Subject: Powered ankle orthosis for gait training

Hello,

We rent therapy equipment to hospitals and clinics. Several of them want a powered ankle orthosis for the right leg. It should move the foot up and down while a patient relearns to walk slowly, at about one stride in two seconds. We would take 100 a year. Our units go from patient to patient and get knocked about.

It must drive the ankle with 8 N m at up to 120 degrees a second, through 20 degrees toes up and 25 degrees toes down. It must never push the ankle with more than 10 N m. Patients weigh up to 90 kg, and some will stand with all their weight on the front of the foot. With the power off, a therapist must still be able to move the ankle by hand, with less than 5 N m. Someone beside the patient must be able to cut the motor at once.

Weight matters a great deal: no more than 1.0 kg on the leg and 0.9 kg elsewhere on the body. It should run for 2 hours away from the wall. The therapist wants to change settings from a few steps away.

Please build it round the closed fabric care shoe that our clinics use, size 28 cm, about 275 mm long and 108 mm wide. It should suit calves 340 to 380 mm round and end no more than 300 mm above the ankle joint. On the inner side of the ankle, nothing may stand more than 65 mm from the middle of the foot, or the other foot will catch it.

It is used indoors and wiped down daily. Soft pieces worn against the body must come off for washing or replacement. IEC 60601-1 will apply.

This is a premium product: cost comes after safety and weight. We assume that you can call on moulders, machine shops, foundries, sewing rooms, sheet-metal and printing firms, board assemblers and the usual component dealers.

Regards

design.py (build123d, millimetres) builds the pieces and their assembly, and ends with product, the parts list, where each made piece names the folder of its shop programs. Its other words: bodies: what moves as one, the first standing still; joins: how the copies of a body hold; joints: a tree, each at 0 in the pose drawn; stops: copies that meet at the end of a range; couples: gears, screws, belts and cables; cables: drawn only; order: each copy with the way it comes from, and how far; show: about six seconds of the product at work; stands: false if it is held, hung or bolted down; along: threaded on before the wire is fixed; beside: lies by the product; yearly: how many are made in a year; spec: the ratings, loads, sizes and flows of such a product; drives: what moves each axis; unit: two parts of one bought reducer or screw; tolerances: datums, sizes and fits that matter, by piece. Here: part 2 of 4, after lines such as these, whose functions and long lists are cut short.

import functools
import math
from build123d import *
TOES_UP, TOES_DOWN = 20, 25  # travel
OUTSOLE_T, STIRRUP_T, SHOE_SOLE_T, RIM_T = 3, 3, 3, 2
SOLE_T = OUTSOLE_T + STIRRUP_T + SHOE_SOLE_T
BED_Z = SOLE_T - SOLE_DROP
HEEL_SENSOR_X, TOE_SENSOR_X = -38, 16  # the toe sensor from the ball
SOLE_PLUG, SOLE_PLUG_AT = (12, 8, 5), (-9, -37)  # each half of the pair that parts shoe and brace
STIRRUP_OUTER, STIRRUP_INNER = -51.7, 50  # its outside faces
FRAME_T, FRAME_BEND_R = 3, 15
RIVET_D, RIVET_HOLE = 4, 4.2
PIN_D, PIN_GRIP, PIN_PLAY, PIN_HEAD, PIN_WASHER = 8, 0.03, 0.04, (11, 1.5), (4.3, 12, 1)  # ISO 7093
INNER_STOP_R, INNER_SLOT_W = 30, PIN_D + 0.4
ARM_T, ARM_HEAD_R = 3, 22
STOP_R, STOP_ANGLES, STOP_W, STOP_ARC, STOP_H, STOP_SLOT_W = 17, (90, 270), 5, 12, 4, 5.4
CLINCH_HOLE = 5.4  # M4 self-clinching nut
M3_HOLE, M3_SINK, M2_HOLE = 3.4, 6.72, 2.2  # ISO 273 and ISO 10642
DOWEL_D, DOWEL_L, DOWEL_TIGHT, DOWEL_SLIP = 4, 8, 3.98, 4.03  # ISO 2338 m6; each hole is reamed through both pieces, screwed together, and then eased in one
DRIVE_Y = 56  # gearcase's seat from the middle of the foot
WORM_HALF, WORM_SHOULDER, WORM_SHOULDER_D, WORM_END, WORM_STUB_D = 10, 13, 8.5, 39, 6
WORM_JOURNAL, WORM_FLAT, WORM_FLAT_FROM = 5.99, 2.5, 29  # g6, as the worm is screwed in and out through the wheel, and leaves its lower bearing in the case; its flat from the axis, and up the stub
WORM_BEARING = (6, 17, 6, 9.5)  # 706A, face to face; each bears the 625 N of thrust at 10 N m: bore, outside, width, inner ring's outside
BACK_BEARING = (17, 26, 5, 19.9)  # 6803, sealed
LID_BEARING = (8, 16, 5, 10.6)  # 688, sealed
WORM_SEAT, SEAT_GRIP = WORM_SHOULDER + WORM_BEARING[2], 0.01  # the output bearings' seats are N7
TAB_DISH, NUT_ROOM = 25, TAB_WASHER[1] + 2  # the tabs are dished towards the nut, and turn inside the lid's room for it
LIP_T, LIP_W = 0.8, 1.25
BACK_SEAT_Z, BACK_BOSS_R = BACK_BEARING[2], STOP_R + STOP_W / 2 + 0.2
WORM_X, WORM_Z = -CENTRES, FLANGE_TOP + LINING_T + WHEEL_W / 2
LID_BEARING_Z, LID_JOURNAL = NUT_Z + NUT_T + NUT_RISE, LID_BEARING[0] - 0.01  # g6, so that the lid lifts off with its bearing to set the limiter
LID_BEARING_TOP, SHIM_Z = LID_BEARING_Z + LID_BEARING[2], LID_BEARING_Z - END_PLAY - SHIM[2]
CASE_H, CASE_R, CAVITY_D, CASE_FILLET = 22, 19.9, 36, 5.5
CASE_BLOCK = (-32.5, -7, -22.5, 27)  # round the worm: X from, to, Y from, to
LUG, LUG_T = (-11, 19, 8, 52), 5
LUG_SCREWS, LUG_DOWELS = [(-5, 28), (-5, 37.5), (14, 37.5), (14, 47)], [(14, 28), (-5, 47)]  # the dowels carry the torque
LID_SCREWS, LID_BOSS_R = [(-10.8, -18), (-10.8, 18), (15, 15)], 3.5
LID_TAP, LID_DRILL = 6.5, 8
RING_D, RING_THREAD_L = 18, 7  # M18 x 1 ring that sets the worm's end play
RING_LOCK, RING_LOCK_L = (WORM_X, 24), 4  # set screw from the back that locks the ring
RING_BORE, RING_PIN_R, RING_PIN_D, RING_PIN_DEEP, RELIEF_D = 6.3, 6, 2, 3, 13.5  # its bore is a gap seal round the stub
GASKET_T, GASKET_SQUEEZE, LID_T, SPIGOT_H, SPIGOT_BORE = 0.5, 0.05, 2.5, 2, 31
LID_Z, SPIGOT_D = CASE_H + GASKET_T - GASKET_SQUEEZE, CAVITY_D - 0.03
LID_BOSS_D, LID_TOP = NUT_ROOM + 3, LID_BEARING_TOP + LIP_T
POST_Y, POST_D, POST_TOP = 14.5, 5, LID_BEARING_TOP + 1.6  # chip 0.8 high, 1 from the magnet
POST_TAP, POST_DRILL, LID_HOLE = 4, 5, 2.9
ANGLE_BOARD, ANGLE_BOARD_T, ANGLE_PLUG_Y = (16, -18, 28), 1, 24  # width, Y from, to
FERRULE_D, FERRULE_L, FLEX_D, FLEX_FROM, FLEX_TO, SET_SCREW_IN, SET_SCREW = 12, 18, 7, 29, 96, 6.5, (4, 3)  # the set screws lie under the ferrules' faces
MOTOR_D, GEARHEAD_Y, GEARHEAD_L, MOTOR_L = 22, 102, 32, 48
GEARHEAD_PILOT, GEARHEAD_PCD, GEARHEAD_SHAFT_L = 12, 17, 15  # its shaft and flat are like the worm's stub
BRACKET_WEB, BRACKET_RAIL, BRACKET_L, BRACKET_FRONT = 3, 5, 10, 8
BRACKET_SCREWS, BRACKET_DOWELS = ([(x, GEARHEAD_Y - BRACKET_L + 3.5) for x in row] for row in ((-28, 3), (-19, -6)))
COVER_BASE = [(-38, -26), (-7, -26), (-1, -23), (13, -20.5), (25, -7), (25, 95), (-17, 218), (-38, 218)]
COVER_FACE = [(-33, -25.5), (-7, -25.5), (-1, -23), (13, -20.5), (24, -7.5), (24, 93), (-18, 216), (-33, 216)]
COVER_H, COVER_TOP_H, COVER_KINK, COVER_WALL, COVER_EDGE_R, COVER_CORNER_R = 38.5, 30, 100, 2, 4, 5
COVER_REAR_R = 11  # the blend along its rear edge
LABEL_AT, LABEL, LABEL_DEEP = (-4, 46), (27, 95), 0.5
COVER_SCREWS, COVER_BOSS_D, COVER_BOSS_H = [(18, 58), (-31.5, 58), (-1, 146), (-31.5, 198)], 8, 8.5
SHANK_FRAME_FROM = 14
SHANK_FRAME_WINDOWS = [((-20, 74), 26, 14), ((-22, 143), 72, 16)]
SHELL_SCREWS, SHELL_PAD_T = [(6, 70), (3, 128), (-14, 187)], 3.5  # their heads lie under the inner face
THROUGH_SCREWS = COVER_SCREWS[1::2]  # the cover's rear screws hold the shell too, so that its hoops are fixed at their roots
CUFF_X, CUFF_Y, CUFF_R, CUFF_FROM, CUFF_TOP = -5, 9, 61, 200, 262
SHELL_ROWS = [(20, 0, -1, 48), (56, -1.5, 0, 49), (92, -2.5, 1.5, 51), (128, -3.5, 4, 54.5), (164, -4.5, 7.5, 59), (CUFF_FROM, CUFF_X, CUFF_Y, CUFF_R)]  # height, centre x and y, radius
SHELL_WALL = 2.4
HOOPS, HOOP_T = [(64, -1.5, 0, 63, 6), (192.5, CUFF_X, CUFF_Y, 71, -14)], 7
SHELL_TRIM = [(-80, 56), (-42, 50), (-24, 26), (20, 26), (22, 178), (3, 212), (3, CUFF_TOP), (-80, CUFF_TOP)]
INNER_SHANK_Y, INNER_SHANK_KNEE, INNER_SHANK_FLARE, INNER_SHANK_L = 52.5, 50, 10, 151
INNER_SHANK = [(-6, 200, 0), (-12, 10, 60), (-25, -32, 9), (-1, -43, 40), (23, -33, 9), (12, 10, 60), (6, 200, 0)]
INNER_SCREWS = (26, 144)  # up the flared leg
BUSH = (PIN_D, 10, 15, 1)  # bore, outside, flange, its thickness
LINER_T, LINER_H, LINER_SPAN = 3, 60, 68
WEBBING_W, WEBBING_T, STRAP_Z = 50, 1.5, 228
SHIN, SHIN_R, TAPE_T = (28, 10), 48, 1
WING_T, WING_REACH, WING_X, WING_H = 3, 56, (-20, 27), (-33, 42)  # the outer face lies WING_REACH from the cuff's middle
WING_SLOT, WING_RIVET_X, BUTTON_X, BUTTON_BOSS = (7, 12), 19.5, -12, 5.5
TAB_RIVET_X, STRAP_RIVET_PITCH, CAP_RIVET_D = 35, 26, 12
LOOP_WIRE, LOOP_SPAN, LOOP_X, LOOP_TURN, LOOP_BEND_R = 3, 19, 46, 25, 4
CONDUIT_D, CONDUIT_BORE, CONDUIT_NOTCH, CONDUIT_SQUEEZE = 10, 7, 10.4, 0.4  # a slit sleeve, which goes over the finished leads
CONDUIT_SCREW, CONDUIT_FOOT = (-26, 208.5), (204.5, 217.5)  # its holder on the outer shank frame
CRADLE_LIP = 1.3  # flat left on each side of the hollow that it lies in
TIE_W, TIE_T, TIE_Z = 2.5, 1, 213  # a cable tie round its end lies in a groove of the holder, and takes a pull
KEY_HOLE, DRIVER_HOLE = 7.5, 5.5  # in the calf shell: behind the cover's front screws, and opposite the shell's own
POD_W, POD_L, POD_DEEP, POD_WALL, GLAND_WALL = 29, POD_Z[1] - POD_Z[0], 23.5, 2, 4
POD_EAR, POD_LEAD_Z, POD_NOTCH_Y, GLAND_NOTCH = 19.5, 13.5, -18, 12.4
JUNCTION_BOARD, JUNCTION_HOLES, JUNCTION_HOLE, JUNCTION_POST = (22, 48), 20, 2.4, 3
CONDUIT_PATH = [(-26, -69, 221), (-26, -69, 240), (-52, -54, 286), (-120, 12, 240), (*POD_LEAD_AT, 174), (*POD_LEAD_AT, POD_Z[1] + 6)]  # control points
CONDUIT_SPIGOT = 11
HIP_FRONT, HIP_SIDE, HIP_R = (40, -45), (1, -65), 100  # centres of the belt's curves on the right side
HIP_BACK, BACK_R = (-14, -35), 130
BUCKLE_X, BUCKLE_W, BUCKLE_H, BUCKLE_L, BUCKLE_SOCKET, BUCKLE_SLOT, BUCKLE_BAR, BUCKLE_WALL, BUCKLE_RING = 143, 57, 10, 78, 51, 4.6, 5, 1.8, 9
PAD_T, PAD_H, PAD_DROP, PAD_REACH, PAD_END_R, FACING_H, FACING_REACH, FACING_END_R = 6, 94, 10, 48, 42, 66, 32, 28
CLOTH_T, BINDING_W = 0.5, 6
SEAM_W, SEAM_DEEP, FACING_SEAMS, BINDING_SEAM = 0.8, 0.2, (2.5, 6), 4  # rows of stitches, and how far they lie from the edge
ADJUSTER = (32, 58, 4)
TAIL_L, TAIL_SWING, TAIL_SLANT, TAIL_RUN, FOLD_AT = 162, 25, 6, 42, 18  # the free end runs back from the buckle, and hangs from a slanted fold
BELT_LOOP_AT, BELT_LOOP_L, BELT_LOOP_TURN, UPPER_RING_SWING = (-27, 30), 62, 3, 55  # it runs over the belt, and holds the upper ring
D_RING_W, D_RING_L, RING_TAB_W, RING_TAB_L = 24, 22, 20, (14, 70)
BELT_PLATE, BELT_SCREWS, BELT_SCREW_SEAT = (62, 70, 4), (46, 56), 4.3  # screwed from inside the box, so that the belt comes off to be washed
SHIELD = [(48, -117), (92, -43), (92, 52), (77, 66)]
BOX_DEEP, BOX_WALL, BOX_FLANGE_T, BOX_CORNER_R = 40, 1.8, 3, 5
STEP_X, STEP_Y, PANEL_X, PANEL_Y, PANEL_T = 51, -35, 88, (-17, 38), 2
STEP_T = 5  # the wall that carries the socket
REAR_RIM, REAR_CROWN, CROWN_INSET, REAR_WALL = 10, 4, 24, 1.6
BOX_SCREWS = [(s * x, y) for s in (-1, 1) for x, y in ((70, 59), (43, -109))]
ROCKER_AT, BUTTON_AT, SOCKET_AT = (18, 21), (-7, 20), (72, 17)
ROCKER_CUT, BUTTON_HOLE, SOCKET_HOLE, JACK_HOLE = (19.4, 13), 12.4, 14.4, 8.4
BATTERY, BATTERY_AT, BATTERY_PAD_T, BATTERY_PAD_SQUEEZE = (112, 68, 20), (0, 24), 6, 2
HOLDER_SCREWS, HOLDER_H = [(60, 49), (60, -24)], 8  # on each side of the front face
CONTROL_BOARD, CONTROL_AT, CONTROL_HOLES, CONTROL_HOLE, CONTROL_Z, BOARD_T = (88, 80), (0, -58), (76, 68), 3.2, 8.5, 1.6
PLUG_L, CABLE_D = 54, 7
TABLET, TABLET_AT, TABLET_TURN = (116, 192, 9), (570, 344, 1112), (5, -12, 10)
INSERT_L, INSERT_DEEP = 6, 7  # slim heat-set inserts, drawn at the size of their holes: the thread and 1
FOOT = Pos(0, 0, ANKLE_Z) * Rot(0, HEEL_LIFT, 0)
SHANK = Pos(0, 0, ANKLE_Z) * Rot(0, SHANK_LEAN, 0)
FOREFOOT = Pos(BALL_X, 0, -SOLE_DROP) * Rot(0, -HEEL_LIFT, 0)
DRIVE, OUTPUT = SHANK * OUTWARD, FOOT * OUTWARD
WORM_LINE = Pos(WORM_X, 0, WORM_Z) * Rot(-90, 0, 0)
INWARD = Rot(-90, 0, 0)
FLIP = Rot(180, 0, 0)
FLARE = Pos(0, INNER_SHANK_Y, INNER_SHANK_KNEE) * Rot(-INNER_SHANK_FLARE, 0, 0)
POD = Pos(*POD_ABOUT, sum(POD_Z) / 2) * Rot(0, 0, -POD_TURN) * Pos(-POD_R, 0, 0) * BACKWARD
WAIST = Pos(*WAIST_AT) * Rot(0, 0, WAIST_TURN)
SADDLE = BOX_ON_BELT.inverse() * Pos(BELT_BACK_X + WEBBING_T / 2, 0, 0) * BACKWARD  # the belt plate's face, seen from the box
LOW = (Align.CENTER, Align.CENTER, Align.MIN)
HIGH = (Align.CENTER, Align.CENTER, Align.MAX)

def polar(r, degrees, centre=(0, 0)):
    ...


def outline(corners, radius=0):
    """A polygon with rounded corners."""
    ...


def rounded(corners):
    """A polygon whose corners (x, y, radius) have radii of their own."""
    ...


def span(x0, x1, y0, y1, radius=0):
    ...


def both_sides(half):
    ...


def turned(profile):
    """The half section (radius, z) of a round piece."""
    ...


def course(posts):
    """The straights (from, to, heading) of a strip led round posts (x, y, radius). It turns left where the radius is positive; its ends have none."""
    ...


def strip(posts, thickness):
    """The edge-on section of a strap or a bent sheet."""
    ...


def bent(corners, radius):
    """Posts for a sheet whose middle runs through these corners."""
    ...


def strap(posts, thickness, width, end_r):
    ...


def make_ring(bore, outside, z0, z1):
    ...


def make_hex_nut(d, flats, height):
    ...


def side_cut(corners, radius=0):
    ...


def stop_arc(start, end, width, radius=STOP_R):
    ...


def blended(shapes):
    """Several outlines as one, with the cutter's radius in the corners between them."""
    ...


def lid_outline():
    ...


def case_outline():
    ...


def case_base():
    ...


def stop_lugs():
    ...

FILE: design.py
def make_gearcase():
    seat, top = WORM_SEAT, CASE_BLOCK[3]
    with BuildPart() as case:
        extrude(case_base(), LUG_T)
        extrude(Pos(0, 0, LUG_T) * case_outline(), CASE_H - LUG_T)
        Cylinder(BACK_BOSS_R, LIP_T, align=HIGH)
        for lug in stop_lugs():
            extrude(lug, STOP_H, dir=(0, 0, -1))
        back, lip, room = (BACK_BEARING[1] - SEAT_GRIP) / 2, BACK_BEARING[1] / 2 - LIP_W, CAVITY_D / 2
        revolve(turned([(0, -LIP_T), (lip, -LIP_T), (lip, 0), (back, 0), (back, BACK_SEAT_Z - 0.3), (back + 0.3, BACK_SEAT_Z), (room, BACK_SEAT_Z), (room, CASE_H - 0.3), (room + 0.3, CASE_H), (0, CASE_H)]), Axis.Z, mode=Mode.SUBTRACT)
        with Locations(WORM_LINE * Pos(0, 0, top)):
            Cylinder(RING_D / 2, RING_THREAD_L, align=HIGH, mode=Mode.SUBTRACT)
            Cylinder(WORM_BEARING[1] / 2, top + seat, align=HIGH, mode=Mode.SUBTRACT)  # H7: the bearings slide in, and the ring sets them
            Cylinder(RELIEF_D / 2, top + seat + 1, align=HIGH, mode=Mode.SUBTRACT)
        with Locations(*LUG_DOWELS):
            Cylinder(DOWEL_TIGHT / 2, LUG_T, align=LOW, mode=Mode.SUBTRACT)
        with Locations(*LUG_SCREWS, RING_LOCK):
            Cylinder(1.5, LUG_T, align=LOW, mode=Mode.SUBTRACT)
        with Locations(*[(x, y, CASE_H) for x, y in LID_SCREWS]):
            Cylinder(1.25, LID_TAP, align=HIGH, mode=Mode.SUBTRACT)
            Cylinder(1.025, LID_DRILL, align=HIGH, mode=Mode.SUBTRACT)
    return case.part


def make_gasket():
    with BuildPart() as gasket:
        with BuildSketch():
            add(lid_outline())
            Circle(CAVITY_D / 2 + 0.1, mode=Mode.SUBTRACT)
            with Locations(*LID_SCREWS):
                Circle(1.4, mode=Mode.SUBTRACT)
        extrude(amount=GASKET_T)
    return gasket.part


def lid_boss():
    with BuildSketch() as sketch:
        Circle(LID_BOSS_D / 2)
        SlotCenterToCenter(2 * POST_Y, POST_D + 1, rotation=90)
    return blended(sketch.sketch)


def make_gearcase_lid():
    seat, lip, spigot = (LID_BEARING[1] - SEAT_GRIP) / 2, LID_BEARING[1] / 2 - LIP_W, SPIGOT_D / 2
    with BuildPart() as lid:
        extrude(Pos(0, 0, LID_Z) * lid_outline(), LID_T)
        extrude(Pos(0, 0, LID_Z + LID_T) * lid_boss(), LID_TOP - LID_Z - LID_T)
        with Locations(*[(0, s * POST_Y, LID_TOP) for s in (-1, 1)]):  # posts for the angle board
            Cylinder(POST_D / 2, POST_TOP - LID_TOP, align=LOW)
        low = LID_Z - SPIGOT_H
        revolve(turned([(SPIGOT_BORE / 2, low), (spigot - 0.3, low), (spigot, low + 0.3), (spigot, LID_Z), (SPIGOT_BORE / 2, LID_Z)]), Axis.Z)
        revolve(turned([(0, LID_Z), (NUT_ROOM / 2, LID_Z), (NUT_ROOM / 2, LID_BEARING_Z), (seat + 0.3, LID_BEARING_Z), (seat, LID_BEARING_Z + 0.3), (seat, LID_BEARING_TOP), (lip, LID_BEARING_TOP), (lip, LID_TOP), (0, LID_TOP)]), Axis.Z, mode=Mode.SUBTRACT)
        with Locations(*[(x, y, LID_Z) for x, y in LID_SCREWS]):
            Cylinder(LID_HOLE / 2, LID_T, align=LOW, mode=Mode.SUBTRACT)
        with Locations(*[(0, s * POST_Y, POST_TOP) for s in (-1, 1)]):
            Cylinder(1, POST_TAP, align=HIGH, mode=Mode.SUBTRACT)
            Cylinder(0.8, POST_DRILL, align=HIGH, mode=Mode.SUBTRACT)
    return lid.part


def bare_board(sketch, holes, hole_d, thickness):
    with BuildPart() as board:
        extrude(sketch, thickness)
        with Locations(*holes):
            Cylinder(hole_d / 2, thickness, align=LOW, mode=Mode.SUBTRACT)
    return board.part


def make_angle_board():
    width, y0, y1 = ANGLE_BOARD
    return bare_board(span(-width / 2, width / 2, y0, y1, 2), [(0, -POST_Y), (0, POST_Y)], M2_HOLE, ANGLE_BOARD_T)


def make_flexible_shaft():
    r, core, low, high = FERRULE_D / 2, FLEX_D / 2, FLEX_FROM + FERRULE_L, FLEX_TO - FERRULE_L
    with BuildPart() as shaft:  # wound wire between two swaged ferrules
        revolve(turned([(WORM_STUB_D / 2, FLEX_FROM), (r, FLEX_FROM), (r, low - 7), (r - 1, low - 6), (r - 1, low), (core, low), (core, high), (r - 1, high), (r - 1, high + 6), (r, high + 7), (r, FLEX_TO), (WORM_STUB_D / 2, FLEX_TO), (WORM_STUB_D / 2, FLEX_TO - 10), (0, FLEX_TO - 10), (0, WORM_END + 1), (WORM_STUB_D / 2, WORM_END + 1)]), Axis.Z)
        with Locations(*[Pos(0, 0, z) * Rot(90, 0, 0) for z in (FLEX_FROM + SET_SCREW_IN, FLEX_TO - SET_SCREW_IN)]):
            Cylinder(SET_SCREW[0] / 2, r, align=LOW, mode=Mode.SUBTRACT)
    return shaft.part


def gearhead_screws():
    return [polar(GEARHEAD_PCD / 2, a) for a in (270, 30, 150)]


def make_gearhead_housing():
    r, top, bore = MOTOR_D / 2, GEARHEAD_Y + GEARHEAD_L, WORM_STUB_D / 2 + 0.02
    with BuildPart() as housing:
        revolve(turned([(bore, GEARHEAD_Y - 2), (GEARHEAD_PILOT / 2 - 0.01, GEARHEAD_Y - 2), (GEARHEAD_PILOT / 2 - 0.01, GEARHEAD_Y), (r, GEARHEAD_Y), (r, top - 0.4), (r - 0.4, top), (9, top), (9, GEARHEAD_Y + 8), (bore, GEARHEAD_Y + 8)]), Axis.Z)
        with Locations(*[(x, y, GEARHEAD_Y) for x, y in gearhead_screws()]):
            Cylinder(1, 4, align=LOW, mode=Mode.SUBTRACT)
    return housing.part


def make_gearhead_shaft():
    r, end, carrier = WORM_STUB_D / 2 - 0.01, GEARHEAD_Y - GEARHEAD_SHAFT_L, GEARHEAD_Y + 8.05
    with BuildPart() as shaft:  # with the planet carriers
        revolve(turned([(0, end), (r - 0.3, end), (r, end + 0.3), (r, carrier), (8.7, carrier), (8.7, carrier + 22), (2.7, carrier + 22), (2.7, carrier + 14), (0, carrier + 14)]), Axis.Z)
        with Locations((0, -WORM_FLAT - 1, end)):
            Box(WORM_STUB_D, 2, 10, align=LOW, mode=Mode.SUBTRACT)
    return shaft.part


def make_motor_stator():
    r, foot = MOTOR_D / 2, GEARHEAD_Y + GEARHEAD_L
    top = foot + MOTOR_L
    with BuildPart() as stator:
        revolve(turned([(1.52, foot), (r - 0.4, foot), (r, foot + 0.4), (r, top - 0.6), (r - 0.6, top), (0, top), (0, top - 3), (1.52, top - 3), (1.52, top - 8), (5.8, top - 8), (5.8, foot + 5), (1.52, foot + 5)]), Axis.Z)
    return stator.part


def make_motor_rotor():
    foot = GEARHEAD_Y + GEARHEAD_L
    top = foot + MOTOR_L
    with BuildPart() as rotor:  # with the sun pinion
        revolve(turned([(0, foot - 9), (2.5, foot - 9), (2.5, foot - 1), (1.5, foot - 1), (1.5, foot + 5.05), (5.5, foot + 5.05), (5.5, top - 8.05), (1.5, top - 8.05), (1.5, top - 4), (0, top - 4)]), Axis.Z)
    return rotor.part


def bracket_outline():
    with BuildSketch() as sketch:
        Circle(MOTOR_D / 2)
        add(span(-MOTOR_D / 2, MOTOR_D / 2, 0, WORM_Z))
        add(span(0, BRACKET_FRONT - WORM_X, WORM_Z - BRACKET_RAIL, WORM_Z))
        fillet(sketch.vertices().sort_by_distance((MOTOR_D / 2, WORM_Z - BRACKET_RAIL))[0], CASE_FILLET)
    return sketch.sketch


def bracket_rail():
    return span(-MOTOR_D / 2, BRACKET_FRONT - WORM_X, WORM_Z - BRACKET_RAIL, WORM_Z)


def make_motor_bracket():
    with BuildPart() as bracket:
        extrude(Pos(0, 0, GEARHEAD_Y) * bracket_outline(), -BRACKET_WEB)
        extrude(Pos(0, 0, GEARHEAD_Y) * bracket_rail(), -BRACKET_L)
        with Locations((0, 0, GEARHEAD_Y)):
            Cylinder(GEARHEAD_PILOT / 2, BRACKET_WEB, align=HIGH, mode=Mode.SUBTRACT)
            with Locations(*gearhead_screws()):
                Cylinder(M2_HOLE / 2, BRACKET_WEB, align=HIGH, mode=Mode.SUBTRACT)
        with Locations(*[WORM_LINE.inverse() * Pos(x, y, 0) for x, y in BRACKET_SCREWS]):
            Cylinder(1.5, BRACKET_RAIL, align=LOW, mode=Mode.SUBTRACT)
        with Locations(*[WORM_LINE.inverse() * Pos(x, y, 0) for x, y in BRACKET_DOWELS]):
            Cylinder(DOWEL_TIGHT / 2, BRACKET_RAIL, align=LOW, mode=Mode.SUBTRACT)
    return bracket.part


# ---- Shank link
def cover_body(inset):
    def section(corners, z):
        with BuildSketch() as sketch:
            Polygon(*corners, align=None)
            if inset:
                offset(amount=-inset, kind=Kind.INTERSECTION)
            fillet(sketch.vertices(), COVER_CORNER_R - inset)
        return Pos(0, 0, z) * sketch.sketch

    top, end = COVER_H - inset, COVER_BASE[-1][1]
    with BuildPart() as body:
        loft([section(COVER_BASE, 0), section(COVER_FACE, COVER_H)], ruled=True)
        extrude(Plane.YZ * outline([(-40, top), (COVER_KINK, top), (end + 2, COVER_TOP_H - inset), (end + 2, 50), (-40, 50)], 0), 50, both=True, mode=Mode.SUBTRACT)
        crown = body.faces().filter_by(lambda f: f.normal_at().Z > 0.95)
        rim = [e for f in crown for e in f.edges() if not (abs(e.center().Y - COVER_KINK) < 0.01 and e.length > 30)]
        fillet(rim, COVER_EDGE_R - inset)
        rear, face = COVER_BASE[0][0] + inset, COVER_FACE[0][0] + inset
        blends = [Plane.XZ.offset(-y) * rounded([(rear, 0, 0), (face, h - inset, COVER_REAR_R - inset), (30, h - inset, 0), (30, 0, 0)]) for y, h in ((-40, COVER_H), (COVER_KINK, COVER_H), (end + 2, COVER_TOP_H))]
        loft(blends, ruled=True, mode=Mode.INTERSECT)
    return body.part


def make_drive_cover():
    x, y, _ = CONDUIT_PATH[0]
    with BuildPart() as cover:
        add(cover_body(0))
        add(cover_body(COVER_WALL), mode=Mode.SUBTRACT)
        with BuildPart():
            with Locations(*COVER_SCREWS):
                Cylinder(COVER_BOSS_D / 2, COVER_BOSS_H, align=LOW)
                Box(COVER_BOSS_D + 8, 3, COVER_BOSS_H, align=LOW)
            add(cover_body(COVER_WALL / 2), mode=Mode.INTERSECT)
            with Locations((-20, 0, 0)):
                Box(15, 500, 20, align=LOW, mode=Mode.SUBTRACT)
        with Locations(*COVER_SCREWS):
            Cylinder(2, INSERT_DEEP, align=LOW, mode=Mode.SUBTRACT)
        with Locations((*LABEL_AT, COVER_H)):  # sunk field for the name plate
            Box(*LABEL, LABEL_DEEP, align=HIGH, mode=Mode.SUBTRACT)
        with BuildSketch(Plane.XZ.offset(-COVER_BASE[-1][1])):  # notch that presses the sleeve into its holder
            with Locations((x, 0)):
                SlotOverall(2 * (CONDUIT_D / 2 - CONDUIT_SQUEEZE - y - DRIVE_Y), CONDUIT_NOTCH, rotation=90)
        extrude(amount=7, both=True, mode=Mode.SUBTRACT)
    return cover.part


def flat_screws():
    return LUG_SCREWS + BRACKET_SCREWS + COVER_SCREWS[::2] + [CONDUIT_SCREW]


def make_outer_shank_frame():
    with BuildPart() as frame:
        with BuildSketch() as profile:
            add(outline([(COVER_BASE[0][0], SHANK_FRAME_FROM), (COVER_BASE[5][0], SHANK_FRAME_FROM), *COVER_BASE[5:]]))
            fillet(profile.vertices().filter_by(lambda v: v.Y > SHANK_FRAME_FROM), COVER_CORNER_R)
            Circle(ARM_HEAD_R + 1, mode=Mode.SUBTRACT)
            fillet(profile.vertices().group_by(Axis.Y)[0], 2)
            for at, length, width in SHANK_FRAME_WINDOWS:
                with Locations(at):
                    SlotOverall(length, width, rotation=90, mode=Mode.SUBTRACT)
            with Locations(*SHELL_SCREWS):
                Circle(CLINCH_HOLE / 2, mode=Mode.SUBTRACT)
            with Locations(*THROUGH_SCREWS):
                Circle(M3_HOLE / 2, mode=Mode.SUBTRACT)
            with Locations(*LUG_DOWELS, *BRACKET_DOWELS):
                Circle(DOWEL_SLIP / 2, mode=Mode.SUBTRACT)
            with Locations(RING_LOCK):  # for the key
                Circle(2, mode=Mode.SUBTRACT)
        extrude(amount=FRAME_T)
        with Locations(*[Pos(x, y, 0) * FLIP for x, y in flat_screws()]):
            CounterSinkHole(M3_HOLE / 2, M3_SINK / 2, FRAME_T, 90)
    return frame.part


def inner_shank_posts():
    knee = (INNER_SHANK_Y, INNER_SHANK_KNEE)
    return bent([(INNER_SHANK_Y, -1.5 * INNER_STOP_R), knee, polar(INNER_SHANK_L, 90 - INNER_SHANK_FLARE, knee)], FRAME_BEND_R + FRAME_T / 2)


def make_inner_shank_frame():
    slack = math.degrees((INNER_SLOT_W - PIN_D) / 2 / INNER_STOP_R)
    with BuildPart() as frame:
        extrude(Plane.YZ * strip(inner_shank_posts(), FRAME_T), INNER_STOP_R, both=True)
        with BuildSketch(Plane.XZ):
            add(rounded(INNER_SHANK))
            Circle(BUSH[1] / 2, mode=Mode.SUBTRACT)
            add(stop_arc(270 - TOES_DOWN + slack, 270 + TOES_UP - slack, INNER_SLOT_W, INNER_STOP_R), mode=Mode.SUBTRACT)
        extrude(amount=-2 * INNER_SHANK_Y, mode=Mode.INTERSECT)
        fillet(frame.faces().sort_by(Axis.Z)[-1].edges().sort_by(SortBy.LENGTH)[:2], 5)
        with Locations(*[FLARE * Pos(0, 0, up) * INWARD for up in INNER_SCREWS]):
            Cylinder(2.25, FRAME_T, mode=Mode.SUBTRACT)
    return frame.part


@functools.cache
def calf(inset):
    rows = [*SHELL_ROWS, (CUFF_TOP + 1, CUFF_X, CUFF_Y, CUFF_R)]
    circles = [Pos(x, y, z) * Face(Wire.make_circle(r - inset)) for z, x, y, r in rows]
    with BuildPart() as body:
        loft(circles[:-1])
        extrude(circles[-2], CUFF_TOP + 1 - CUFF_FROM)
    return body.part


def inner_screw_seats():
    return [FLARE * Pos(0, -FRAME_T / 2, up) * INWARD for up in INNER_SCREWS]


def button_seat(side):
    """On the wing's outer face, looking out."""
    return Pos(BUTTON_X, CUFF_Y + side * WING_REACH, STRAP_Z) * Rot(-90 * side, 0, 0)


def cradle(d, length, height=POD_LEAD_Z):
    """A block that stands on z = 0, and carries something round that lies along Y at this height."""
    width = d - 0.2
    with BuildPart() as block:
        Box(width, length, height - math.sqrt((d / 2) ** 2 - (width / 2 - CRADLE_LIP) ** 2), align=LOW)
        with Locations(Pos(0, 0, height) * INWARD):
            Cylinder(d / 2, length, mode=Mode.SUBTRACT)
    return block.part


def shell_hoop(z, x, y, radius, front):
    outer, inner = FRAME_T - DRIVE_Y + 0.3, INNER_SHANK_Y - FRAME_T + (z - INNER_SHANK_KNEE) * math.tan(math.radians(INNER_SHANK_FLARE))
    with BuildPart() as hoop:
        with Locations((x, y, z)):
            Cylinder(radius, HOOP_T)
        fillet(hoop.edges().filter_by(GeomType.CIRCLE), 1.5)
        extrude(outline([(-90, outer), (front, outer), (front, 0), (6, 0), (6, inner), (-90, inner)]), CUFF_TOP, mode=Mode.INTERSECT)
    return hoop.part


def make_calf_shell():
    frame_face = DRIVE_Y - FRAME_T
    screws = [(SHELL_SCREWS, 4.5, 8.96), (THROUGH_SCREWS, M3_HOLE, M3_SINK)]
    with BuildPart() as shell:
        add(calf(0))
        add([shell_hoop(*hoop) for hoop in HOOPS])
        for places, _, head in screws:  # pads under the outer frame
            with BuildSketch(Plane.XZ.offset(frame_face)):
                with Locations(*places):
                    Circle(head / 2 + 3)
            extrude(amount=-frame_face / 2)
        with Locations(*inner_screw_seats()):
            Cylinder(6, 12, align=HIGH)
        with BuildPart():  # seat of the junction box, hollow and open below
            with Locations(POD):
                Box(POD_W, POD_L, 16, align=HIGH)
                with Locations((0, -POD_L / 2, -JUNCTION_POST - 1)):
                    Box(POD_W - 2 * POD_WALL, POD_L, 16, align=HIGH, mode=Mode.SUBTRACT)
        with Locations(POD):
            with Locations((-POD_EAR, 0), (POD_EAR, 0)):
                Cylinder(4.5, 20, align=HIGH)
            with Locations((0, -JUNCTION_HOLES + 3), (0, JUNCTION_HOLES + 3)):
                Cylinder(2.75, JUNCTION_POST, align=LOW)
            add(cradle(CONDUIT_D, POD_WALL - 0.2).moved(Pos(0, POD_L / 2 - POD_WALL / 2)))  # tongues that close the cover's notches
            add(cradle(GLAND_NOTCH - 0.2, GLAND_WALL - 0.6).moved(Pos(0, GLAND_WALL / 2 - POD_L / 2)))
        add(calf(SHELL_WALL), mode=Mode.SUBTRACT)
        extrude(side_cut(SHELL_TRIM, 9), 90, both=True, mode=Mode.INTERSECT)
        with Locations(button_seat(-1), button_seat(1)):
            Cylinder(CAP_RIVET_D / 2 + 0.5, BUTTON_BOSS, align=LOW)
            Cylinder(RIVET_HOLE / 2 + 0.1, BUTTON_BOSS, align=LOW, mode=Mode.SUBTRACT)
        for places, hole, head in screws:
            with Locations(*[Pos(x, SHELL_PAD_T - frame_face, z) * INWARD for x, z in places]):
                CounterSinkHole(hole / 2, head / 2, SHELL_PAD_T, 90)
                Cylinder(head / 2 + 0.15, frame_face, align=LOW, mode=Mode.SUBTRACT)
                Cylinder(DRIVER_HOLE / 2, 130, align=LOW, mode=Mode.SUBTRACT)
        with BuildSketch(Plane.XZ.offset(frame_face)):
            with Locations(*COVER_SCREWS[::2]):
                Circle(KEY_HOLE / 2)
            with Locations(COVER_SCREWS[0]):  # the front one is open to the edge
                Rectangle(KEY_HOLE, KEY_HOLE, align=(Align.MIN, Align.CENTER))
        extrude(amount=-frame_face / 2, mode=Mode.SUBTRACT)
        with Locations(*inner_screw_seats()):
            Cylinder(2.5, INSERT_L + 0.5, align=HIGH, mode=Mode.SUBTRACT)
        with Locations(POD):
            with Locations((-POD_EAR, 0), (POD_EAR, 0)):
                Cylinder(2, INSERT_DEEP, align=HIGH, mode=Mode.SUBTRACT)
            with Locations((0, -JUNCTION_HOLES + 3, JUNCTION_POST), (0, JUNCTION_HOLES + 3, JUNCTION_POST)):
                Cylinder(0.85, 5.8, align=HIGH, mode=Mode.SUBTRACT)
    return shell.part


def liner_posts():
    r, centre = CUFF_R - SHELL_WALL - LINER_T / 2, (CUFF_X, CUFF_Y)
    start, end = (polar(LINER_T + 2, 180 + s * (LINER_SPAN + 90), polar(r, 180 + s * LINER_SPAN, centre)) for s in (-1, 1))
    return [(*start, 0), (*centre, r), (*end, 0)]


def make_liner():
    return strap(liner_posts(), LINER_T, LINER_H, 4)


def make_strap_wing():
    with BuildPart() as wing:
        with BuildSketch() as profile:
            add(span(*WING_X, *WING_H))
            fillet(profile.vertices().group_by(Axis.Y)[-1], 20)
            fillet(profile.vertices().group_by(Axis.Y)[0], 8)
            add(span(*WING_SLOT, -WEBBING_W / 2 - 1, WEBBING_W / 2 + 1, 1), mode=Mode.SUBTRACT)
            with Locations((BUTTON_X, 0), (WING_RIVET_X, -STRAP_RIVET_PITCH / 2), (WING_RIVET_X, STRAP_RIVET_PITCH / 2)):
                Circle(RIVET_HOLE / 2, mode=Mode.SUBTRACT)
        extrude(amount=WING_T)
    return wing.part


LOOP_REAR = (LOOP_X, CUFF_Y - WING_REACH + WING_T / 2)
LOOP_FRONT = polar(LOOP_SPAN, LOOP_TURN, LOOP_REAR)
ROUND_WIRE = (LOOP_WIRE + WEBBING_T) / 2


def tab_posts():
    y, lap = LOOP_REAR[1], WEBBING_T / 2 + 0.05
    return [(WING_X[1] + 2, y + ROUND_WIRE, 0), (*LOOP_REAR, -ROUND_WIRE), (WING_SLOT[1], y + lap, -ROUND_WIRE - lap), (TAB_RIVET_X + 7, y + ROUND_WIRE + 2 * lap, 0)]


def make_strap_tab():
    with BuildPart() as tab:
        add(strap(tab_posts(), WEBBING_T, WEBBING_W, 2))
        with Locations(*[Pos(TAB_RIVET_X, LOOP_REAR[1], s * STRAP_RIVET_PITCH / 2) * INWARD for s in (-1, 1)]):
            Cylinder(RIVET_HOLE / 2, 20, mode=Mode.SUBTRACT)
    return tab.part


def calf_strap_posts():
    y = CUFF_Y + WING_REACH + WEBBING_T / 2
    return [(WING_SLOT[1] + 1, y, 0), (30, y - 40, -40), (*SHIN, -SHIN_R), (*LOOP_FRONT, ROUND_WIRE + TAPE_T), (*SHIN, SHIN_R + WEBBING_T + 2 * TAPE_T), (81, 56, 0)]


def make_calf_strap():
    with BuildPart() as band:
        add(strap(calf_strap_posts(), WEBBING_T, WEBBING_W, 3))
        with Locations(*[Pos(WING_RIVET_X, CUFF_Y + WING_REACH, s * STRAP_RIVET_PITCH / 2) * INWARD for s in (-1, 1)]):
            Cylinder(RIVET_HOLE / 2, 6, mode=Mode.SUBTRACT)
    return band.part


def make_tape(ends):
    """Hook or loop tape, on the face of the strap that folds inward at the ring."""
    posts, off = calf_strap_posts(), (WEBBING_T + TAPE_T) / 2
    tips = []
    for k, share in ends:
        a, b, heading = course(posts)[k]
        tips.append((*polar(off, heading + 90, polar(share * math.dist(a, b), heading, a)), 0))
    return strap([tips[0], *[(x, y, r - off) for x, y, r in posts[ends[0][0] + 1:ends[1][0] + 1]], tips[1]], TAPE_T, WEBBING_W, 1)


def loop_posts():
    x, y, r = (LOOP_BEND_R, LOOP_SPAN - LOOP_BEND_R), WEBBING_W / 2 + 3 - LOOP_BEND_R, LOOP_BEND_R
    return [(0, -0.3, 0), (x[0], -y, r), (x[1], -y, r), (x[1], y, r), (x[0], y, r), (0, 0.3, 0)]


def d_ring_posts():
    half, r = D_RING_W / 2, LOOP_WIRE
    return [(-0.05, 0, 0), (r - half, -r, r), (0, half - D_RING_L, half), (half - r, -r, r), (0.05, 0, 0)]

def wire_form(posts):
    runs = course(posts)
    with BuildPart() as ring:
        with BuildLine() as path:
            for a, b, _ in runs:
                Line(a, b)
            for (_, b, h), (c, _, _) in zip(runs, runs[1:]):
                TangentArc(b, c, tangent=polar(1, h))
        with BuildSketch(Plane((*runs[0][0], 0), z_dir=(*polar(1, runs[0][2]), 0))):
            Circle(LOOP_WIRE / 2)
        sweep(path=path.wire())
    return ring.part


def make_strap_loop():
    return wire_form(loop_posts())


def make_lead_sleeve():
    with BuildPart() as sleeve:
        with BuildLine() as path:
            Bezier(*CONDUIT_PATH)
        with BuildSketch(Plane(CONDUIT_PATH[0])):
            Circle(CONDUIT_D / 2)
            Circle(CONDUIT_BORE / 2, mode=Mode.SUBTRACT)
        sweep(path=path.wire())
        extrude(sleeve.faces().filter_by(GeomType.PLANE), CONDUIT_SPIGOT)  # its slit lies shut
    return sleeve.part


def make_sleeve_tie():
    with BuildPart() as tie:
        add(make_ring(CONDUIT_D - 0.1, CONDUIT_D + 2 * TIE_T, -TIE_W / 2, TIE_W / 2))
        with Locations((0, -CONDUIT_D / 2 - TIE_T / 2)):
            Box(4.5, 3.5, TIE_W + 1, align=(Align.CENTER, Align.MAX, Align.CENTER))
    return tie.part


def make_sleeve_holder():
    height = -CONDUIT_PATH[0][1] - DRIVE_Y
    with BuildPart() as holder:
        with Locations((0, sum(CONDUIT_FOOT) / 2 - CONDUIT_SCREW[1])):
            add(cradle(CONDUIT_D, CONDUIT_FOOT[1] - CONDUIT_FOOT[0], height))
        with Locations((0, TIE_Z - CONDUIT_SCREW[1], height)):  # groove for the tie
            Box(CONDUIT_D, TIE_W + 0.4, CONDUIT_D / 2 + TIE_T + 0.2, align=HIGH, mode=Mode.SUBTRACT)
        Cylinder(2, INSERT_L + 0.5, align=LOW, mode=Mode.SUBTRACT)
    return holder.part


def make_junction_cover():
    with BuildPart() as cap:
        Box(POD_W, POD_L, POD_DEEP, align=LOW)
        fillet(cap.edges().filter_by(Axis.Y).group_by(Axis.Z)[-1], 7)
        with BuildPart(mode=Mode.SUBTRACT) as room:
            with Locations((0, (GLAND_WALL - POD_WALL) / 2)):
                Box(POD_W - 2 * POD_WALL, POD_L - POD_WALL - GLAND_WALL, POD_DEEP - POD_WALL, align=LOW)
            fillet(room.edges().filter_by(Axis.Y).group_by(Axis.Z)[-1], 7 - POD_WALL)
        with BuildSketch():
            SlotCenterToCenter(2 * POD_EAR, 9)
            Rectangle(POD_W - POD_WALL, POD_L, mode=Mode.SUBTRACT)
            with Locations((-POD_EAR, 0), (POD_EAR, 0)):
                Circle(1.7, mode=Mode.SUBTRACT)
        extrude(amount=3)
        with BuildSketch(Plane.XZ.offset(-POD_L / 2)):  # notch that presses the sleeve onto its tongue
            SlotOverall(2 * (POD_LEAD_Z + CONDUIT_D / 2 - CONDUIT_SQUEEZE), CONDUIT_NOTCH, rotation=90)
        extrude(amount=1.5 * POD_WALL, both=True, mode=Mode.SUBTRACT)
        with BuildSketch(Plane.XZ.offset(POD_L / 2)):  # open to the rim, so that the gland stays on its finished cable
            SlotCenterToCenter(2 * POD_LEAD_Z, GLAND_NOTCH, rotation=90)
        extrude(amount=1.5 * GLAND_WALL, both=True, mode=Mode.SUBTRACT)
        with Locations((POD_W / 2, POD_NOTCH_Y, 0)):  # notch for the sole lead
            Box(3 * POD_WALL, 4, 9, align=LOW, mode=Mode.SUBTRACT)
    return cap.part


def make_junction_board():
    w, h = JUNCTION_BOARD
    return bare_board(span(-w / 2, w / 2, -h / 2, h / 2, 2), [(0, -JUNCTION_HOLES), (0, JUNCTION_HOLES)], JUNCTION_HOLE, BOARD_T)


# ---- Belt
HIP_NORMAL = math.degrees(math.atan2(HIP_SIDE[1] - HIP_FRONT[1], HIP_SIDE[0] - HIP_FRONT[0])) + 90
ADJUSTER_AT = polar(HIP_R, HIP_NORMAL, [(a + b) / 2 for a, b in zip(HIP_FRONT, HIP_SIDE)])
BUCKLE_BAR_Y = (BUCKLE_L - BUCKLE_BAR) / 2


def on_hip(along, out):
    """Backward along the belt from the adjuster, and outward from the webbing's middle."""
    return polar(out, HIP_NORMAL, polar(along, HIP_NORMAL - 90, ADJUSTER_AT))


def left_too(posts):
    return [(x, -y, r) for x, y, r in reversed(posts)]


def belt_posts():
    bar, turn = BUCKLE_X + BUCKLE_H / 2, 4.4
    right = [(bar, -BUCKLE_BAR_Y, turn), (*HIP_FRONT, -HIP_R), (*HIP_SIDE, -HIP_R), (*HIP_BACK, -BACK_R)]
    weave = [(*on_hip(-8, 2.5), 2.5), (*on_hip(0, 2.75), -2.6), (*on_hip(8, 2.5), 2.5)]
    return [(bar - 3, -BUCKLE_BAR_Y - TAIL_RUN, 0), *right[:2], *weave, *right[2:], *left_too(right), (bar + turn, BUCKLE_BAR_Y + 50, 0)]


FOLD_R, FOLD_SLANT = 1.5 * WEBBING_T, (90 + TAIL_SWING) / 2  # to the webbing's middle; between the fold and the belt's edge


def tail_outline(start):
    """The hanging end, along and across it; it begins at a line as slanted as the fold."""
    half, skew = WEBBING_W / 2, WEBBING_W / 2 / math.tan(math.radians(FOLD_SLANT))
    return [(start - skew, -half), (TAIL_L + TAIL_SLANT, -half), (TAIL_L - TAIL_SLANT, half), (start + skew, half)]


def make_belt():
    end, _, heading = course(belt_posts())[0]
    slant, out = math.radians(FOLD_SLANT), polar(1, heading - 90)
    fold = Plane((*polar(FOLD_R, heading - 90, polar(FOLD_AT, heading, end)), 0), -Vector(out), (*polar(-math.cos(slant), heading), -math.sin(slant)))
    drift = math.pi * FOLD_R / math.tan(slant)  # along the fold, on the way round it
    hanging = Plane((-FOLD_R, 0, drift), (0, math.sin(slant), math.cos(slant)), (1, 0, 0))
    section = Plane.XZ * Pos(FOLD_R, 0) * span(-WEBBING_T / 2, WEBBING_T / 2, -WEBBING_W / 2 / math.sin(slant), WEBBING_W / 2 / math.sin(slant))
    with BuildPart() as belt:
        add(strap(belt_posts(), WEBBING_T, WEBBING_W, 2))
        extrude(fold * span(FOLD_R - WEBBING_T, FOLD_R + WEBBING_T, -TAIL_RUN, 0), WEBBING_W, both=True, mode=Mode.SUBTRACT)
        add(fold * Solid.sweep(section.face(), Wire([Edge.make_helix(2 * drift, drift, FOLD_R, lefthand=True)]), is_frenet=True))
        extrude(fold.location * hanging.location * outline(tail_outline(0)), WEBBING_T / 2, both=True)
    return belt.part


def lining_posts(inset, reach):
    """A layer this far inside the webbing, which ends this far ahead of its knee in front of the adjuster."""
    knee, r, slant = on_hip(-22, -30), 30 - inset, HIP_NORMAL + 15
    right = [(*polar(reach, slant + 90, polar(r, slant, knee)), 0), (*knee, -r), (*HIP_SIDE, inset - HIP_R), (HIP_BACK[0] + BELT_PLATE[2], HIP_BACK[1], inset - BACK_R)]
    return right + left_too(right)


def facing_posts():
    return lining_posts(WEBBING_T, FACING_REACH)


def seam(inset, reach, height, end_r, edge):
    """The groove that a row of stitches draws into a layer's outer face."""
    with BuildPart() as groove:
        for far, t, mode in ((edge, 2 * SEAM_DEEP, Mode.ADD), (edge + SEAM_W, WEBBING_T, Mode.SUBTRACT)):
            add(strap(lining_posts(inset, reach - far), t, height - 2 * far, end_r - far), mode=mode)
    return groove.part


def pad_posts(side=0, more=0):
    """The foam, or its cloth on the outer (-1) or the inner (1) side."""
    return lining_posts(1.5 * WEBBING_T + CLOTH_T + PAD_T / 2 + side * (PAD_T + CLOTH_T) / 2, PAD_REACH + more)


def make_pad_facing():
    with BuildPart() as facing:
        add(strap(facing_posts(), WEBBING_T, FACING_H, FACING_END_R))
        for edge in FACING_SEAMS:
            add(seam(WEBBING_T / 2, FACING_REACH, FACING_H, FACING_END_R, edge), mode=Mode.SUBTRACT)
    return facing.part


def pad_layer(thickness, side=0, more=0):
    return strap(pad_posts(side, more), thickness, PAD_H + 2 * more, PAD_END_R + more)


def make_belt_pad():
    return pad_layer(PAD_T)


def make_pad_outer_cloth():
    return pad_layer(CLOTH_T, -1)


def make_pad_inner_cloth():
    return pad_layer(CLOTH_T, 1)


def make_pad_binding():
    with BuildPart() as binding:
        add(pad_layer(PAD_T + 4 * CLOTH_T, more=CLOTH_T))
        add(pad_layer(PAD_T + 6 * CLOTH_T, more=-BINDING_W), mode=Mode.SUBTRACT)
        add(pad_layer(PAD_T + 2 * CLOTH_T), mode=Mode.SUBTRACT)
        add(seam(1.5 * WEBBING_T - CLOTH_T, PAD_REACH, PAD_H, PAD_END_R, BINDING_SEAM), mode=Mode.SUBTRACT)
    return binding.part


def belt_loop_posts():
    lap = ROUND_WIRE - WEBBING_T - 0.05
    return [(ROUND_WIRE, -BELT_LOOP_L, 0), (0, 0, ROUND_WIRE), (lap - 3, -7, -3), (lap, -RING_TAB_L[0], 0)]


def make_belt_loop():
    return strap(belt_loop_posts(), WEBBING_T, RING_TAB_W, 1)


def ring_tab_posts():
    """It straddles the facing's lower edge, and its long leg lies in the pad."""
    outer = ROUND_WIRE - 2 * WEBBING_T
    return [(outer, RING_TAB_L[0], 0), (outer - 3, 7, -3), (0, 0, ROUND_WIRE), (ROUND_WIRE, RING_TAB_L[1], 0)]


def make_ring_tab():
    return strap(ring_tab_posts(), WEBBING_T, RING_TAB_W, 1)


def make_d_ring():
    return wire_form(d_ring_posts())


def make_adjuster():
    length, width, t = ADJUSTER
    with BuildPart() as glide:
        with BuildSketch():
            RectangleRounded(length, width, 5)
            RectangleRounded(length - 10, WEBBING_W + 1, 1, mode=Mode.SUBTRACT)
        extrude(amount=t)
        fillet(glide.faces().sort_by(Axis.Z)[-1].outer_wire().edges(), 1.5)
        with Locations(Pos(0, 0, t / 2) * INWARD):
            Cylinder(1.75, WEBBING_W + 3)
    return glide.part


BUCKLE_POCKET = BUCKLE_SOCKET - 1.6 * BUCKLE_BAR - BUCKLE_SLOT


def make_buckle_socket():
    bay, inside = BUCKLE_POCKET - BUCKLE_RING, BUCKLE_H - 2 * BUCKLE_WALL
    with BuildPart() as socket:
        with BuildSketch():
            add(span(-BUCKLE_SOCKET, 0, -BUCKLE_W / 2, BUCKLE_W / 2, 5))
            with Locations(*[(-BUCKLE_RING - 0.45 * bay, s * 0.62 * BUCKLE_W) for s in (-1, 1)]):
                Ellipse(0.42 * bay, 0.27 * BUCKLE_W, mode=Mode.SUBTRACT)
        extrude(amount=BUCKLE_H)
        extrude(side_cut([(0, 0), (0, BUCKLE_H), (-27, BUCKLE_H), (-BUCKLE_SOCKET, BUCKLE_H - 2.8), (-BUCKLE_SOCKET, 2.8), (-27, 0)]), BUCKLE_W, both=True, mode=Mode.INTERSECT)
        with Locations((-BUCKLE_POCKET / 2, 0, BUCKLE_H / 2)):
            Box(BUCKLE_POCKET, 0.84 * BUCKLE_W, inside, mode=Mode.SUBTRACT)
        with Locations((-BUCKLE_RING - 0.43 * bay, 0, BUCKLE_H / 2)):
            Box(0.86 * bay, BUCKLE_W + 1, inside, mode=Mode.SUBTRACT)
        with Locations((BUCKLE_BAR + BUCKLE_SLOT / 2 - BUCKLE_SOCKET, 0)):
            Box(BUCKLE_SLOT, WEBBING_W + 1, 3 * BUCKLE_H, mode=Mode.SUBTRACT)
    return socket.part


def make_buckle_plug():
    tip, base, arm, barb = BUCKLE_POCKET - 1, BUCKLE_L - BUCKLE_SOCKET, 0.42 * BUCKLE_W - 0.2, -BUCKLE_RING - 0.2
    with BuildPart() as plug:
        with BuildSketch(Plane.XY.offset(BUCKLE_WALL + 0.2)):
            add(outline([(1, arm - 5), (1, arm), (barb, arm), (barb, BUCKLE_W / 2), (-23, BUCKLE_W / 2 - 2), (-tip, 14), (-tip, 10), (-23, arm - 5)]))
            add(span(-30, 1, 0, 3.5))
            mirror(about=Plane.XZ)
        extrude(amount=BUCKLE_H - 2 * BUCKLE_WALL - 0.4)
        extrude(side_cut([(0.1, 0), (0.1, BUCKLE_H), (5, BUCKLE_H), (base, BUCKLE_H - 3), (base, 3), (5, 0)]), BUCKLE_W / 2, both=True)
        fillet(plug.edges().group_by(Axis.X)[-1].filter_by(Axis.Z), 5)
        with Locations(*[(base - BUCKLE_BAR - BUCKLE_SLOT / 2 - k * (BUCKLE_BAR + BUCKLE_SLOT), 0) for k in (0, 1)]):
            Box(BUCKLE_SLOT, WEBBING_W + 1, 3 * BUCKLE_H, mode=Mode.SUBTRACT)
    return plug.part


# ---- Controller
def corners_of(pitch, centre=(0, 0)):
    return [(centre[0] + sx * pitch[0] / 2, centre[1] + sy * pitch[1] / 2) for sx in (-1, 1) for sy in (-1, 1)]


def make_belt_plate():
    with BuildPart() as plate:
        with BuildSketch():
            RectangleRounded(*BELT_PLATE[:2], 7)
            RectangleRounded(BELT_SCREWS[0] - 6, BELT_SCREWS[1] - 6, 7, mode=Mode.SUBTRACT)
        extrude(amount=-BELT_PLATE[2])
        with Locations(*corners_of(BELT_SCREWS)):
            Cylinder(2, BELT_PLATE[2], align=HIGH, mode=Mode.SUBTRACT)
    return plate.part


def panel(side, at):
    """On a sunk side panel, looking out."""
    return Plane((side * PANEL_X, *at), (0, 1, 0), (side, 0, 0)).location


SOCKET_SEAT = Pos(SOCKET_AT[0], STEP_Y, SOCKET_AT[1]) * Rot(90, 0, 0)
BATTERY_TOP = BOX_WALL + BATTERY[2]


def make_box_body():
    (tip_x, tip_y), _, (side, shoulder), (top_x, top) = SHIELD
    inside, step = PANEL_X - PANEL_T, STEP_X - BOX_WALL
    room = [(tip_x - 2, tip_y + BOX_WALL), (step, tip_y + 7), (step, STEP_Y + BOX_WALL), (inside, STEP_Y + BOX_WALL), (inside, PANEL_Y[1] + 1), (side - BOX_WALL, PANEL_Y[1] + 4), (side - BOX_WALL, shoulder - 1), (top_x - 1, top - BOX_WALL)]
    with BuildPart() as box:
        extrude(outline(both_sides(SHIELD), BOX_CORNER_R), BOX_DEEP)
        fillet(box.faces().sort_by(Axis.Z)[0].edges(), 2)
        for s in (-1, 1):  # steps for the plug, and the sunk panels
            extrude(span(s * STEP_X, s * 100, tip_y, STEP_Y, 2), BOX_DEEP - BOX_FLANGE_T, mode=Mode.SUBTRACT)
            extrude(outline([(s * PANEL_X, PANEL_Y[0]), (s * PANEL_X, PANEL_Y[1]), (s * 96, PANEL_Y[1] + 4), (s * 96, PANEL_Y[0] - 4)]), BOX_DEEP - BOX_FLANGE_T, mode=Mode.SUBTRACT)
        with BuildPart():  # saddle that clamps the belt against its plate
            with BuildSketch(SADDLE):
                RectangleRounded(*BELT_PLATE[:2], 7)
                RectangleRounded(BELT_PLATE[0] - 4, BELT_PLATE[1] - 4, 5, mode=Mode.SUBTRACT)
                with Locations(*corners_of(BELT_SCREWS)):
                    Circle(5.5)
            extrude(amount=30)
            split(bisect_by=Plane.XY.offset(1), keep=Keep.BOTTOM)
        with Locations(SADDLE):
            Box(100, WEBBING_W + 1, WEBBING_T - 0.3, align=LOW, mode=Mode.SUBTRACT)
            with Locations(*[(x, y, BELT_SCREW_SEAT) for x, y in corners_of(BELT_SCREWS)]):
                Cylinder(M3_HOLE / 2, BELT_SCREW_SEAT, align=HIGH, mode=Mode.SUBTRACT)
                Cylinder(3.3, 30, align=LOW, mode=Mode.SUBTRACT)
        extrude(Pos(0, 0, BOX_WALL) * outline(both_sides(room), 2), BOX_DEEP, mode=Mode.SUBTRACT)
        with Locations((SOCKET_AT[0], STEP_Y + 1, 1)):  # thicker round the socket
            Box(2 * (PANEL_X - 1 - SOCKET_AT[0]), STEP_T - 1, 2 * SOCKET_AT[1] - 4, align=(Align.CENTER, Align.MIN, Align.MIN))
        with Locations(*[(x, y, BOX_DEEP) for x, y in BOX_SCREWS]):
            Cylinder(5.8, INSERT_DEEP + 2, align=HIGH)
            Cylinder(2.5, BOX_DEEP - 1, align=HIGH)
        with Locations(*[(x, y, 1) for x, y in corners_of(CONTROL_HOLES, CONTROL_AT)]):
            Cylinder(3.75, CONTROL_Z - 1, align=LOW)
        with Locations(*both_sides(HOLDER_SCREWS)):
            Cylinder(1.25, BOX_WALL, align=LOW, mode=Mode.SUBTRACT)
        with Locations(*[(x, y, BOX_DEEP) for x, y in BOX_SCREWS], *[(x, y, CONTROL_Z) for x, y in corners_of(CONTROL_HOLES, CONTROL_AT)]):
            Cylinder(2, INSERT_DEEP, align=HIGH, mode=Mode.SUBTRACT)
        with Locations(panel(1, ROCKER_AT)):
            Box(*ROCKER_CUT, 6, mode=Mode.SUBTRACT)
        for seat, d in ((panel(1, BUTTON_AT), BUTTON_HOLE), (panel(-1, ROCKER_AT), JACK_HOLE), (SOCKET_SEAT, SOCKET_HOLE)):
            with Locations(seat):
                Cylinder(d / 2, 2 * STEP_T + 1, mode=Mode.SUBTRACT)
    return box.part


def rear_body(inset):
    def section(shrink, z):
        middle, half = (SHIELD[0][1] + SHIELD[-1][1]) / 2, SHIELD[1][0]
        share = 1 - shrink / half
        return Pos(0, 0, z) * outline([(x * share, middle + (y - middle) * share) for x, y in both_sides(SHIELD)], BOX_CORNER_R - inset)

    rim = REAR_RIM - inset
    with BuildPart() as body:
        loft([section(inset, 0), section(inset, rim - 3), section(inset + 1, rim - 1), section(inset + 3, rim), section(CROWN_INSET, rim + REAR_CROWN)], ruled=True)
    return body.part


REAR_SEAT = 3


def make_rear_shell():
    with BuildPart() as shell:
        add(rear_body(0))
        add(rear_body(REAR_WALL), mode=Mode.SUBTRACT)
        with BuildPart():
            with Locations(*BOX_SCREWS):
                Cylinder(5.5, REAR_RIM + REAR_CROWN, align=LOW)
            with Locations(*[(BATTERY_AT[0] + x, BATTERY_AT[1] - 4, BATTERY_TOP + BATTERY_PAD_T - BATTERY_PAD_SQUEEZE - BOX_DEEP) for x in (-30, 0, 30)]):  # ribs that hold the battery down
                Box(REAR_WALL, 50, 40, align=LOW)
            add(rear_body(REAR_WALL / 2).fuse(Box(150, 118, 30, align=HIGH, mode=Mode.PRIVATE)), mode=Mode.INTERSECT)
        with Locations(*[(x, y, REAR_SEAT) for x, y in BOX_SCREWS]):
            Cylinder(3.5, 12, align=LOW, mode=Mode.SUBTRACT)
            Cylinder(2, REAR_SEAT, align=HIGH, mode=Mode.SUBTRACT)
    return shell.part


def make_control_board():
    w, h = CONTROL_BOARD
    return bare_board(span(-w / 2, w / 2, -h / 2, h / 2, 3), corners_of(CONTROL_HOLES), CONTROL_HOLE, BOARD_T)


def make_battery():  # six 18650 cells side by side
    with BuildPart() as pack:
        Box(*BATTERY, align=LOW)
        fillet(pack.edges().filter_by(Axis.Y), 8)
    return pack.part


def make_battery_holder():
    (x, y), half = BATTERY_AT, (BATTERY[0] / 2 + 0.5, BATTERY[1] / 2 + 0.5)
    with BuildPart() as holder:  # it takes one end of the pack; turned over, it takes the other
        with BuildSketch():
            add(span(x + half[0] - 12, x + half[0] + 2, y - half[1] - 2, y + half[1] + 2, 1))
            add(span(x + half[0], x + half[0] + 2, HOLDER_SCREWS[1][1], y))
            with Locations(*HOLDER_SCREWS):
                Circle(3)
                Circle(0.85, mode=Mode.SUBTRACT)
            add(span(x, x + half[0], y - half[1], y + half[1]), mode=Mode.SUBTRACT)
        extrude(amount=HOLDER_H)
    return holder.part


def make_battery_pad():
    with BuildPart() as pad:
        extrude(span(-45, 45, -30, 30, 4), BATTERY_PAD_T)
    return pad.part


def make_switch_housing():
    with BuildPart() as housing:
        Box(21, 15, 2, align=LOW)
        fillet(housing.edges().filter_by(Axis.Z), 1)
        chamfer(housing.faces().sort_by(Axis.Z)[-1].edges(), 0.5)
        Box(18.9, 12.7, 12.5, align=HIGH)
        for s in (-1, 1):  # snap wedges
            extrude(side_cut([(s * 9.4, -0.8), (s * 10.15, -2.9), (s * 9.4, -8)]), 2.9, both=True)
        with Locations((0, 0, -4.6)):
            Box(16.9, 11.3, 21, align=LOW, mode=Mode.SUBTRACT)
        with Locations(Pos(0, 0, 1) * INWARD):
            Cylinder(0.65, 12.2, mode=Mode.SUBTRACT)
        with Locations((0, 0, -12.5), (7, 0, -12.5)):
            Box(0.8, 4.8, 7.5, align=HIGH)
    return housing.part


def make_switch_rocker():
    with BuildPart() as rocker:
        with BuildSketch(Plane.XZ):
            Circle(8.3)
            add(outline([(0, 1.3), (8.3, 2.8), (8.3, -2), (-8.3, -2), (-8.3, 2.8)]), mode=Mode.INTERSECT)
        extrude(amount=5.5, both=True)
        with Locations(INWARD):
            Cylinder(0.6, 12.1)
    return rocker.part


def make_button_body():
    with BuildPart() as body:
        revolve(turned([(0, -18), (5, -18), (5, -12), (6, -12), (6, 0), (8, 0), (8, 0.7), (7.2, 1.5), (4.6, 1.5), (4.6, -2.6), (0, -2.6)]), Axis.Z)
        with Locations((-2.5, 0, -18), (2.5, 0, -18)):
            Box(0.5, 2.2, 5, align=HIGH)
    return body.part


def make_button():
    with BuildPart() as button:
        with Locations((0, 0, -1)):
            Cylinder(4.5, 5.5, align=LOW)
        fillet(button.edges().sort_by(Axis.Z)[-1], 2)
    return button.part


def make_charge_jack():
    with BuildPart() as jack:
        revolve(turned([(0, -13), (3.25, -13), (3.25, -8), (4, -8), (4, 0), (5, 0), (5, 2), (2.85, 2), (2.85, -7), (1, -7), (1, 1), (0, 1)]), Axis.Z)
    return jack.part


def make_socket():
    with BuildPart() as socket:
        revolve(turned([(0, -12), (5, -12), (5, -8), (7, -8), (7, 0), (8.5, 0), (8.5, 1.5), (7, 1.5), (7, 8), (5, 8), (5, 1), (0, 1)]), Axis.Z)
    return socket.part


def make_plug():
    with BuildPart() as plug:
        revolve(turned([(0, 1.5), (4.95, 1.5), (4.95, 8), (7, 8), (7, 2.5), (8, 2.5), (8.75, 3.5), (8.75, 13), (7, 14.5), (7, 42), (6, 42), (6, PLUG_L), (CABLE_D / 2, PLUG_L), (CABLE_D / 2, 40), (0, 40)]), Axis.Z)
        with Locations((0, 0, 43)):
            add(make_hex_nut(12, 13, PLUG_L - 45))
        with Locations((0, 0, 8.5)):  # knurl on the collar
            with PolarLocations(8.75, 30):
                Box(0.5, 0.5, 8, rotation=(0, 0, 45), mode=Mode.SUBTRACT)
    return plug.part


def make_tablet():
    with BuildPart() as tablet:
        extrude(span(-TABLET[0] / 2, TABLET[0] / 2, -TABLET[1] / 2, TABLET[1] / 2, 10), -TABLET[2])
        fillet(tablet.faces().sort_by(Axis.Z)[0].edges(), 4)
        extrude(span(1.5 - TABLET[0] / 2, TABLET[0] / 2 - 1.5, 1.5 - TABLET[1] / 2, TABLET[1] / 2 - 1.5, 8.5), -1, mode=Mode.SUBTRACT)
    return tablet.part


def make_tablet_screen():
    with BuildPart() as screen:
        extrude(span(2.5 - TABLET[0] / 2, TABLET[0] / 2 - 2.5, 2.5 - TABLET[1] / 2, TABLET[1] / 2 - 2.5, 7.5), -1)
    return screen.part


# ---- Places of the copies
WORM = DRIVE * WORM_LINE
HEEL_SENSOR = FOOT * Pos(HEEL_SENSOR_X, 0, BED_Z - SHOE_SOLE_T) * Rot(0, 0, -90)
TOE_SENSOR = FOOT * FOREFOOT * Pos(TOE_SENSOR_X, 4, SOLE_T - SHOE_SOLE_T) * Rot(0, 0, -90)
ENCODER = DRIVE * Pos(0, 0, POST_TOP + ANGLE_BOARD_T) * Rot(0, 180, 0)
CUFF = SHANK * Pos(0, 0, STRAP_Z)
PIVOT = Pos(0, STIRRUP_INNER, 0) * INWARD
HIP = WAIST * Plane((*ADJUSTER_AT, 0), (*polar(1, HIP_NORMAL + 90), 0), (*polar(1, HIP_NORMAL), 0)).location
BUCKLE = WAIST * Plane((BUCKLE_X, BUCKLE_L / 2 - BUCKLE_SOCKET, 0), (0, -1, 0), (1, 0, 0)).location
D_RING = HIP * Pos(-6, -ADJUSTER[1] / 2 - RING_TAB_L[0] - 0.2, ROUND_WIRE - 2 * WEBBING_T)
UPPER_RING = HIP * Pos(*BELT_LOOP_AT, WEBBING_T + ROUND_WIRE - 0.15) * Rot(0, -BELT_LOOP_TURN, 0)
SOLE_PAIR = FOOT * Pos(SOLE_PLUG_AT[0], STIRRUP_OUTER + STIRRUP_T, SOLE_PLUG_AT[1]) * INWARD
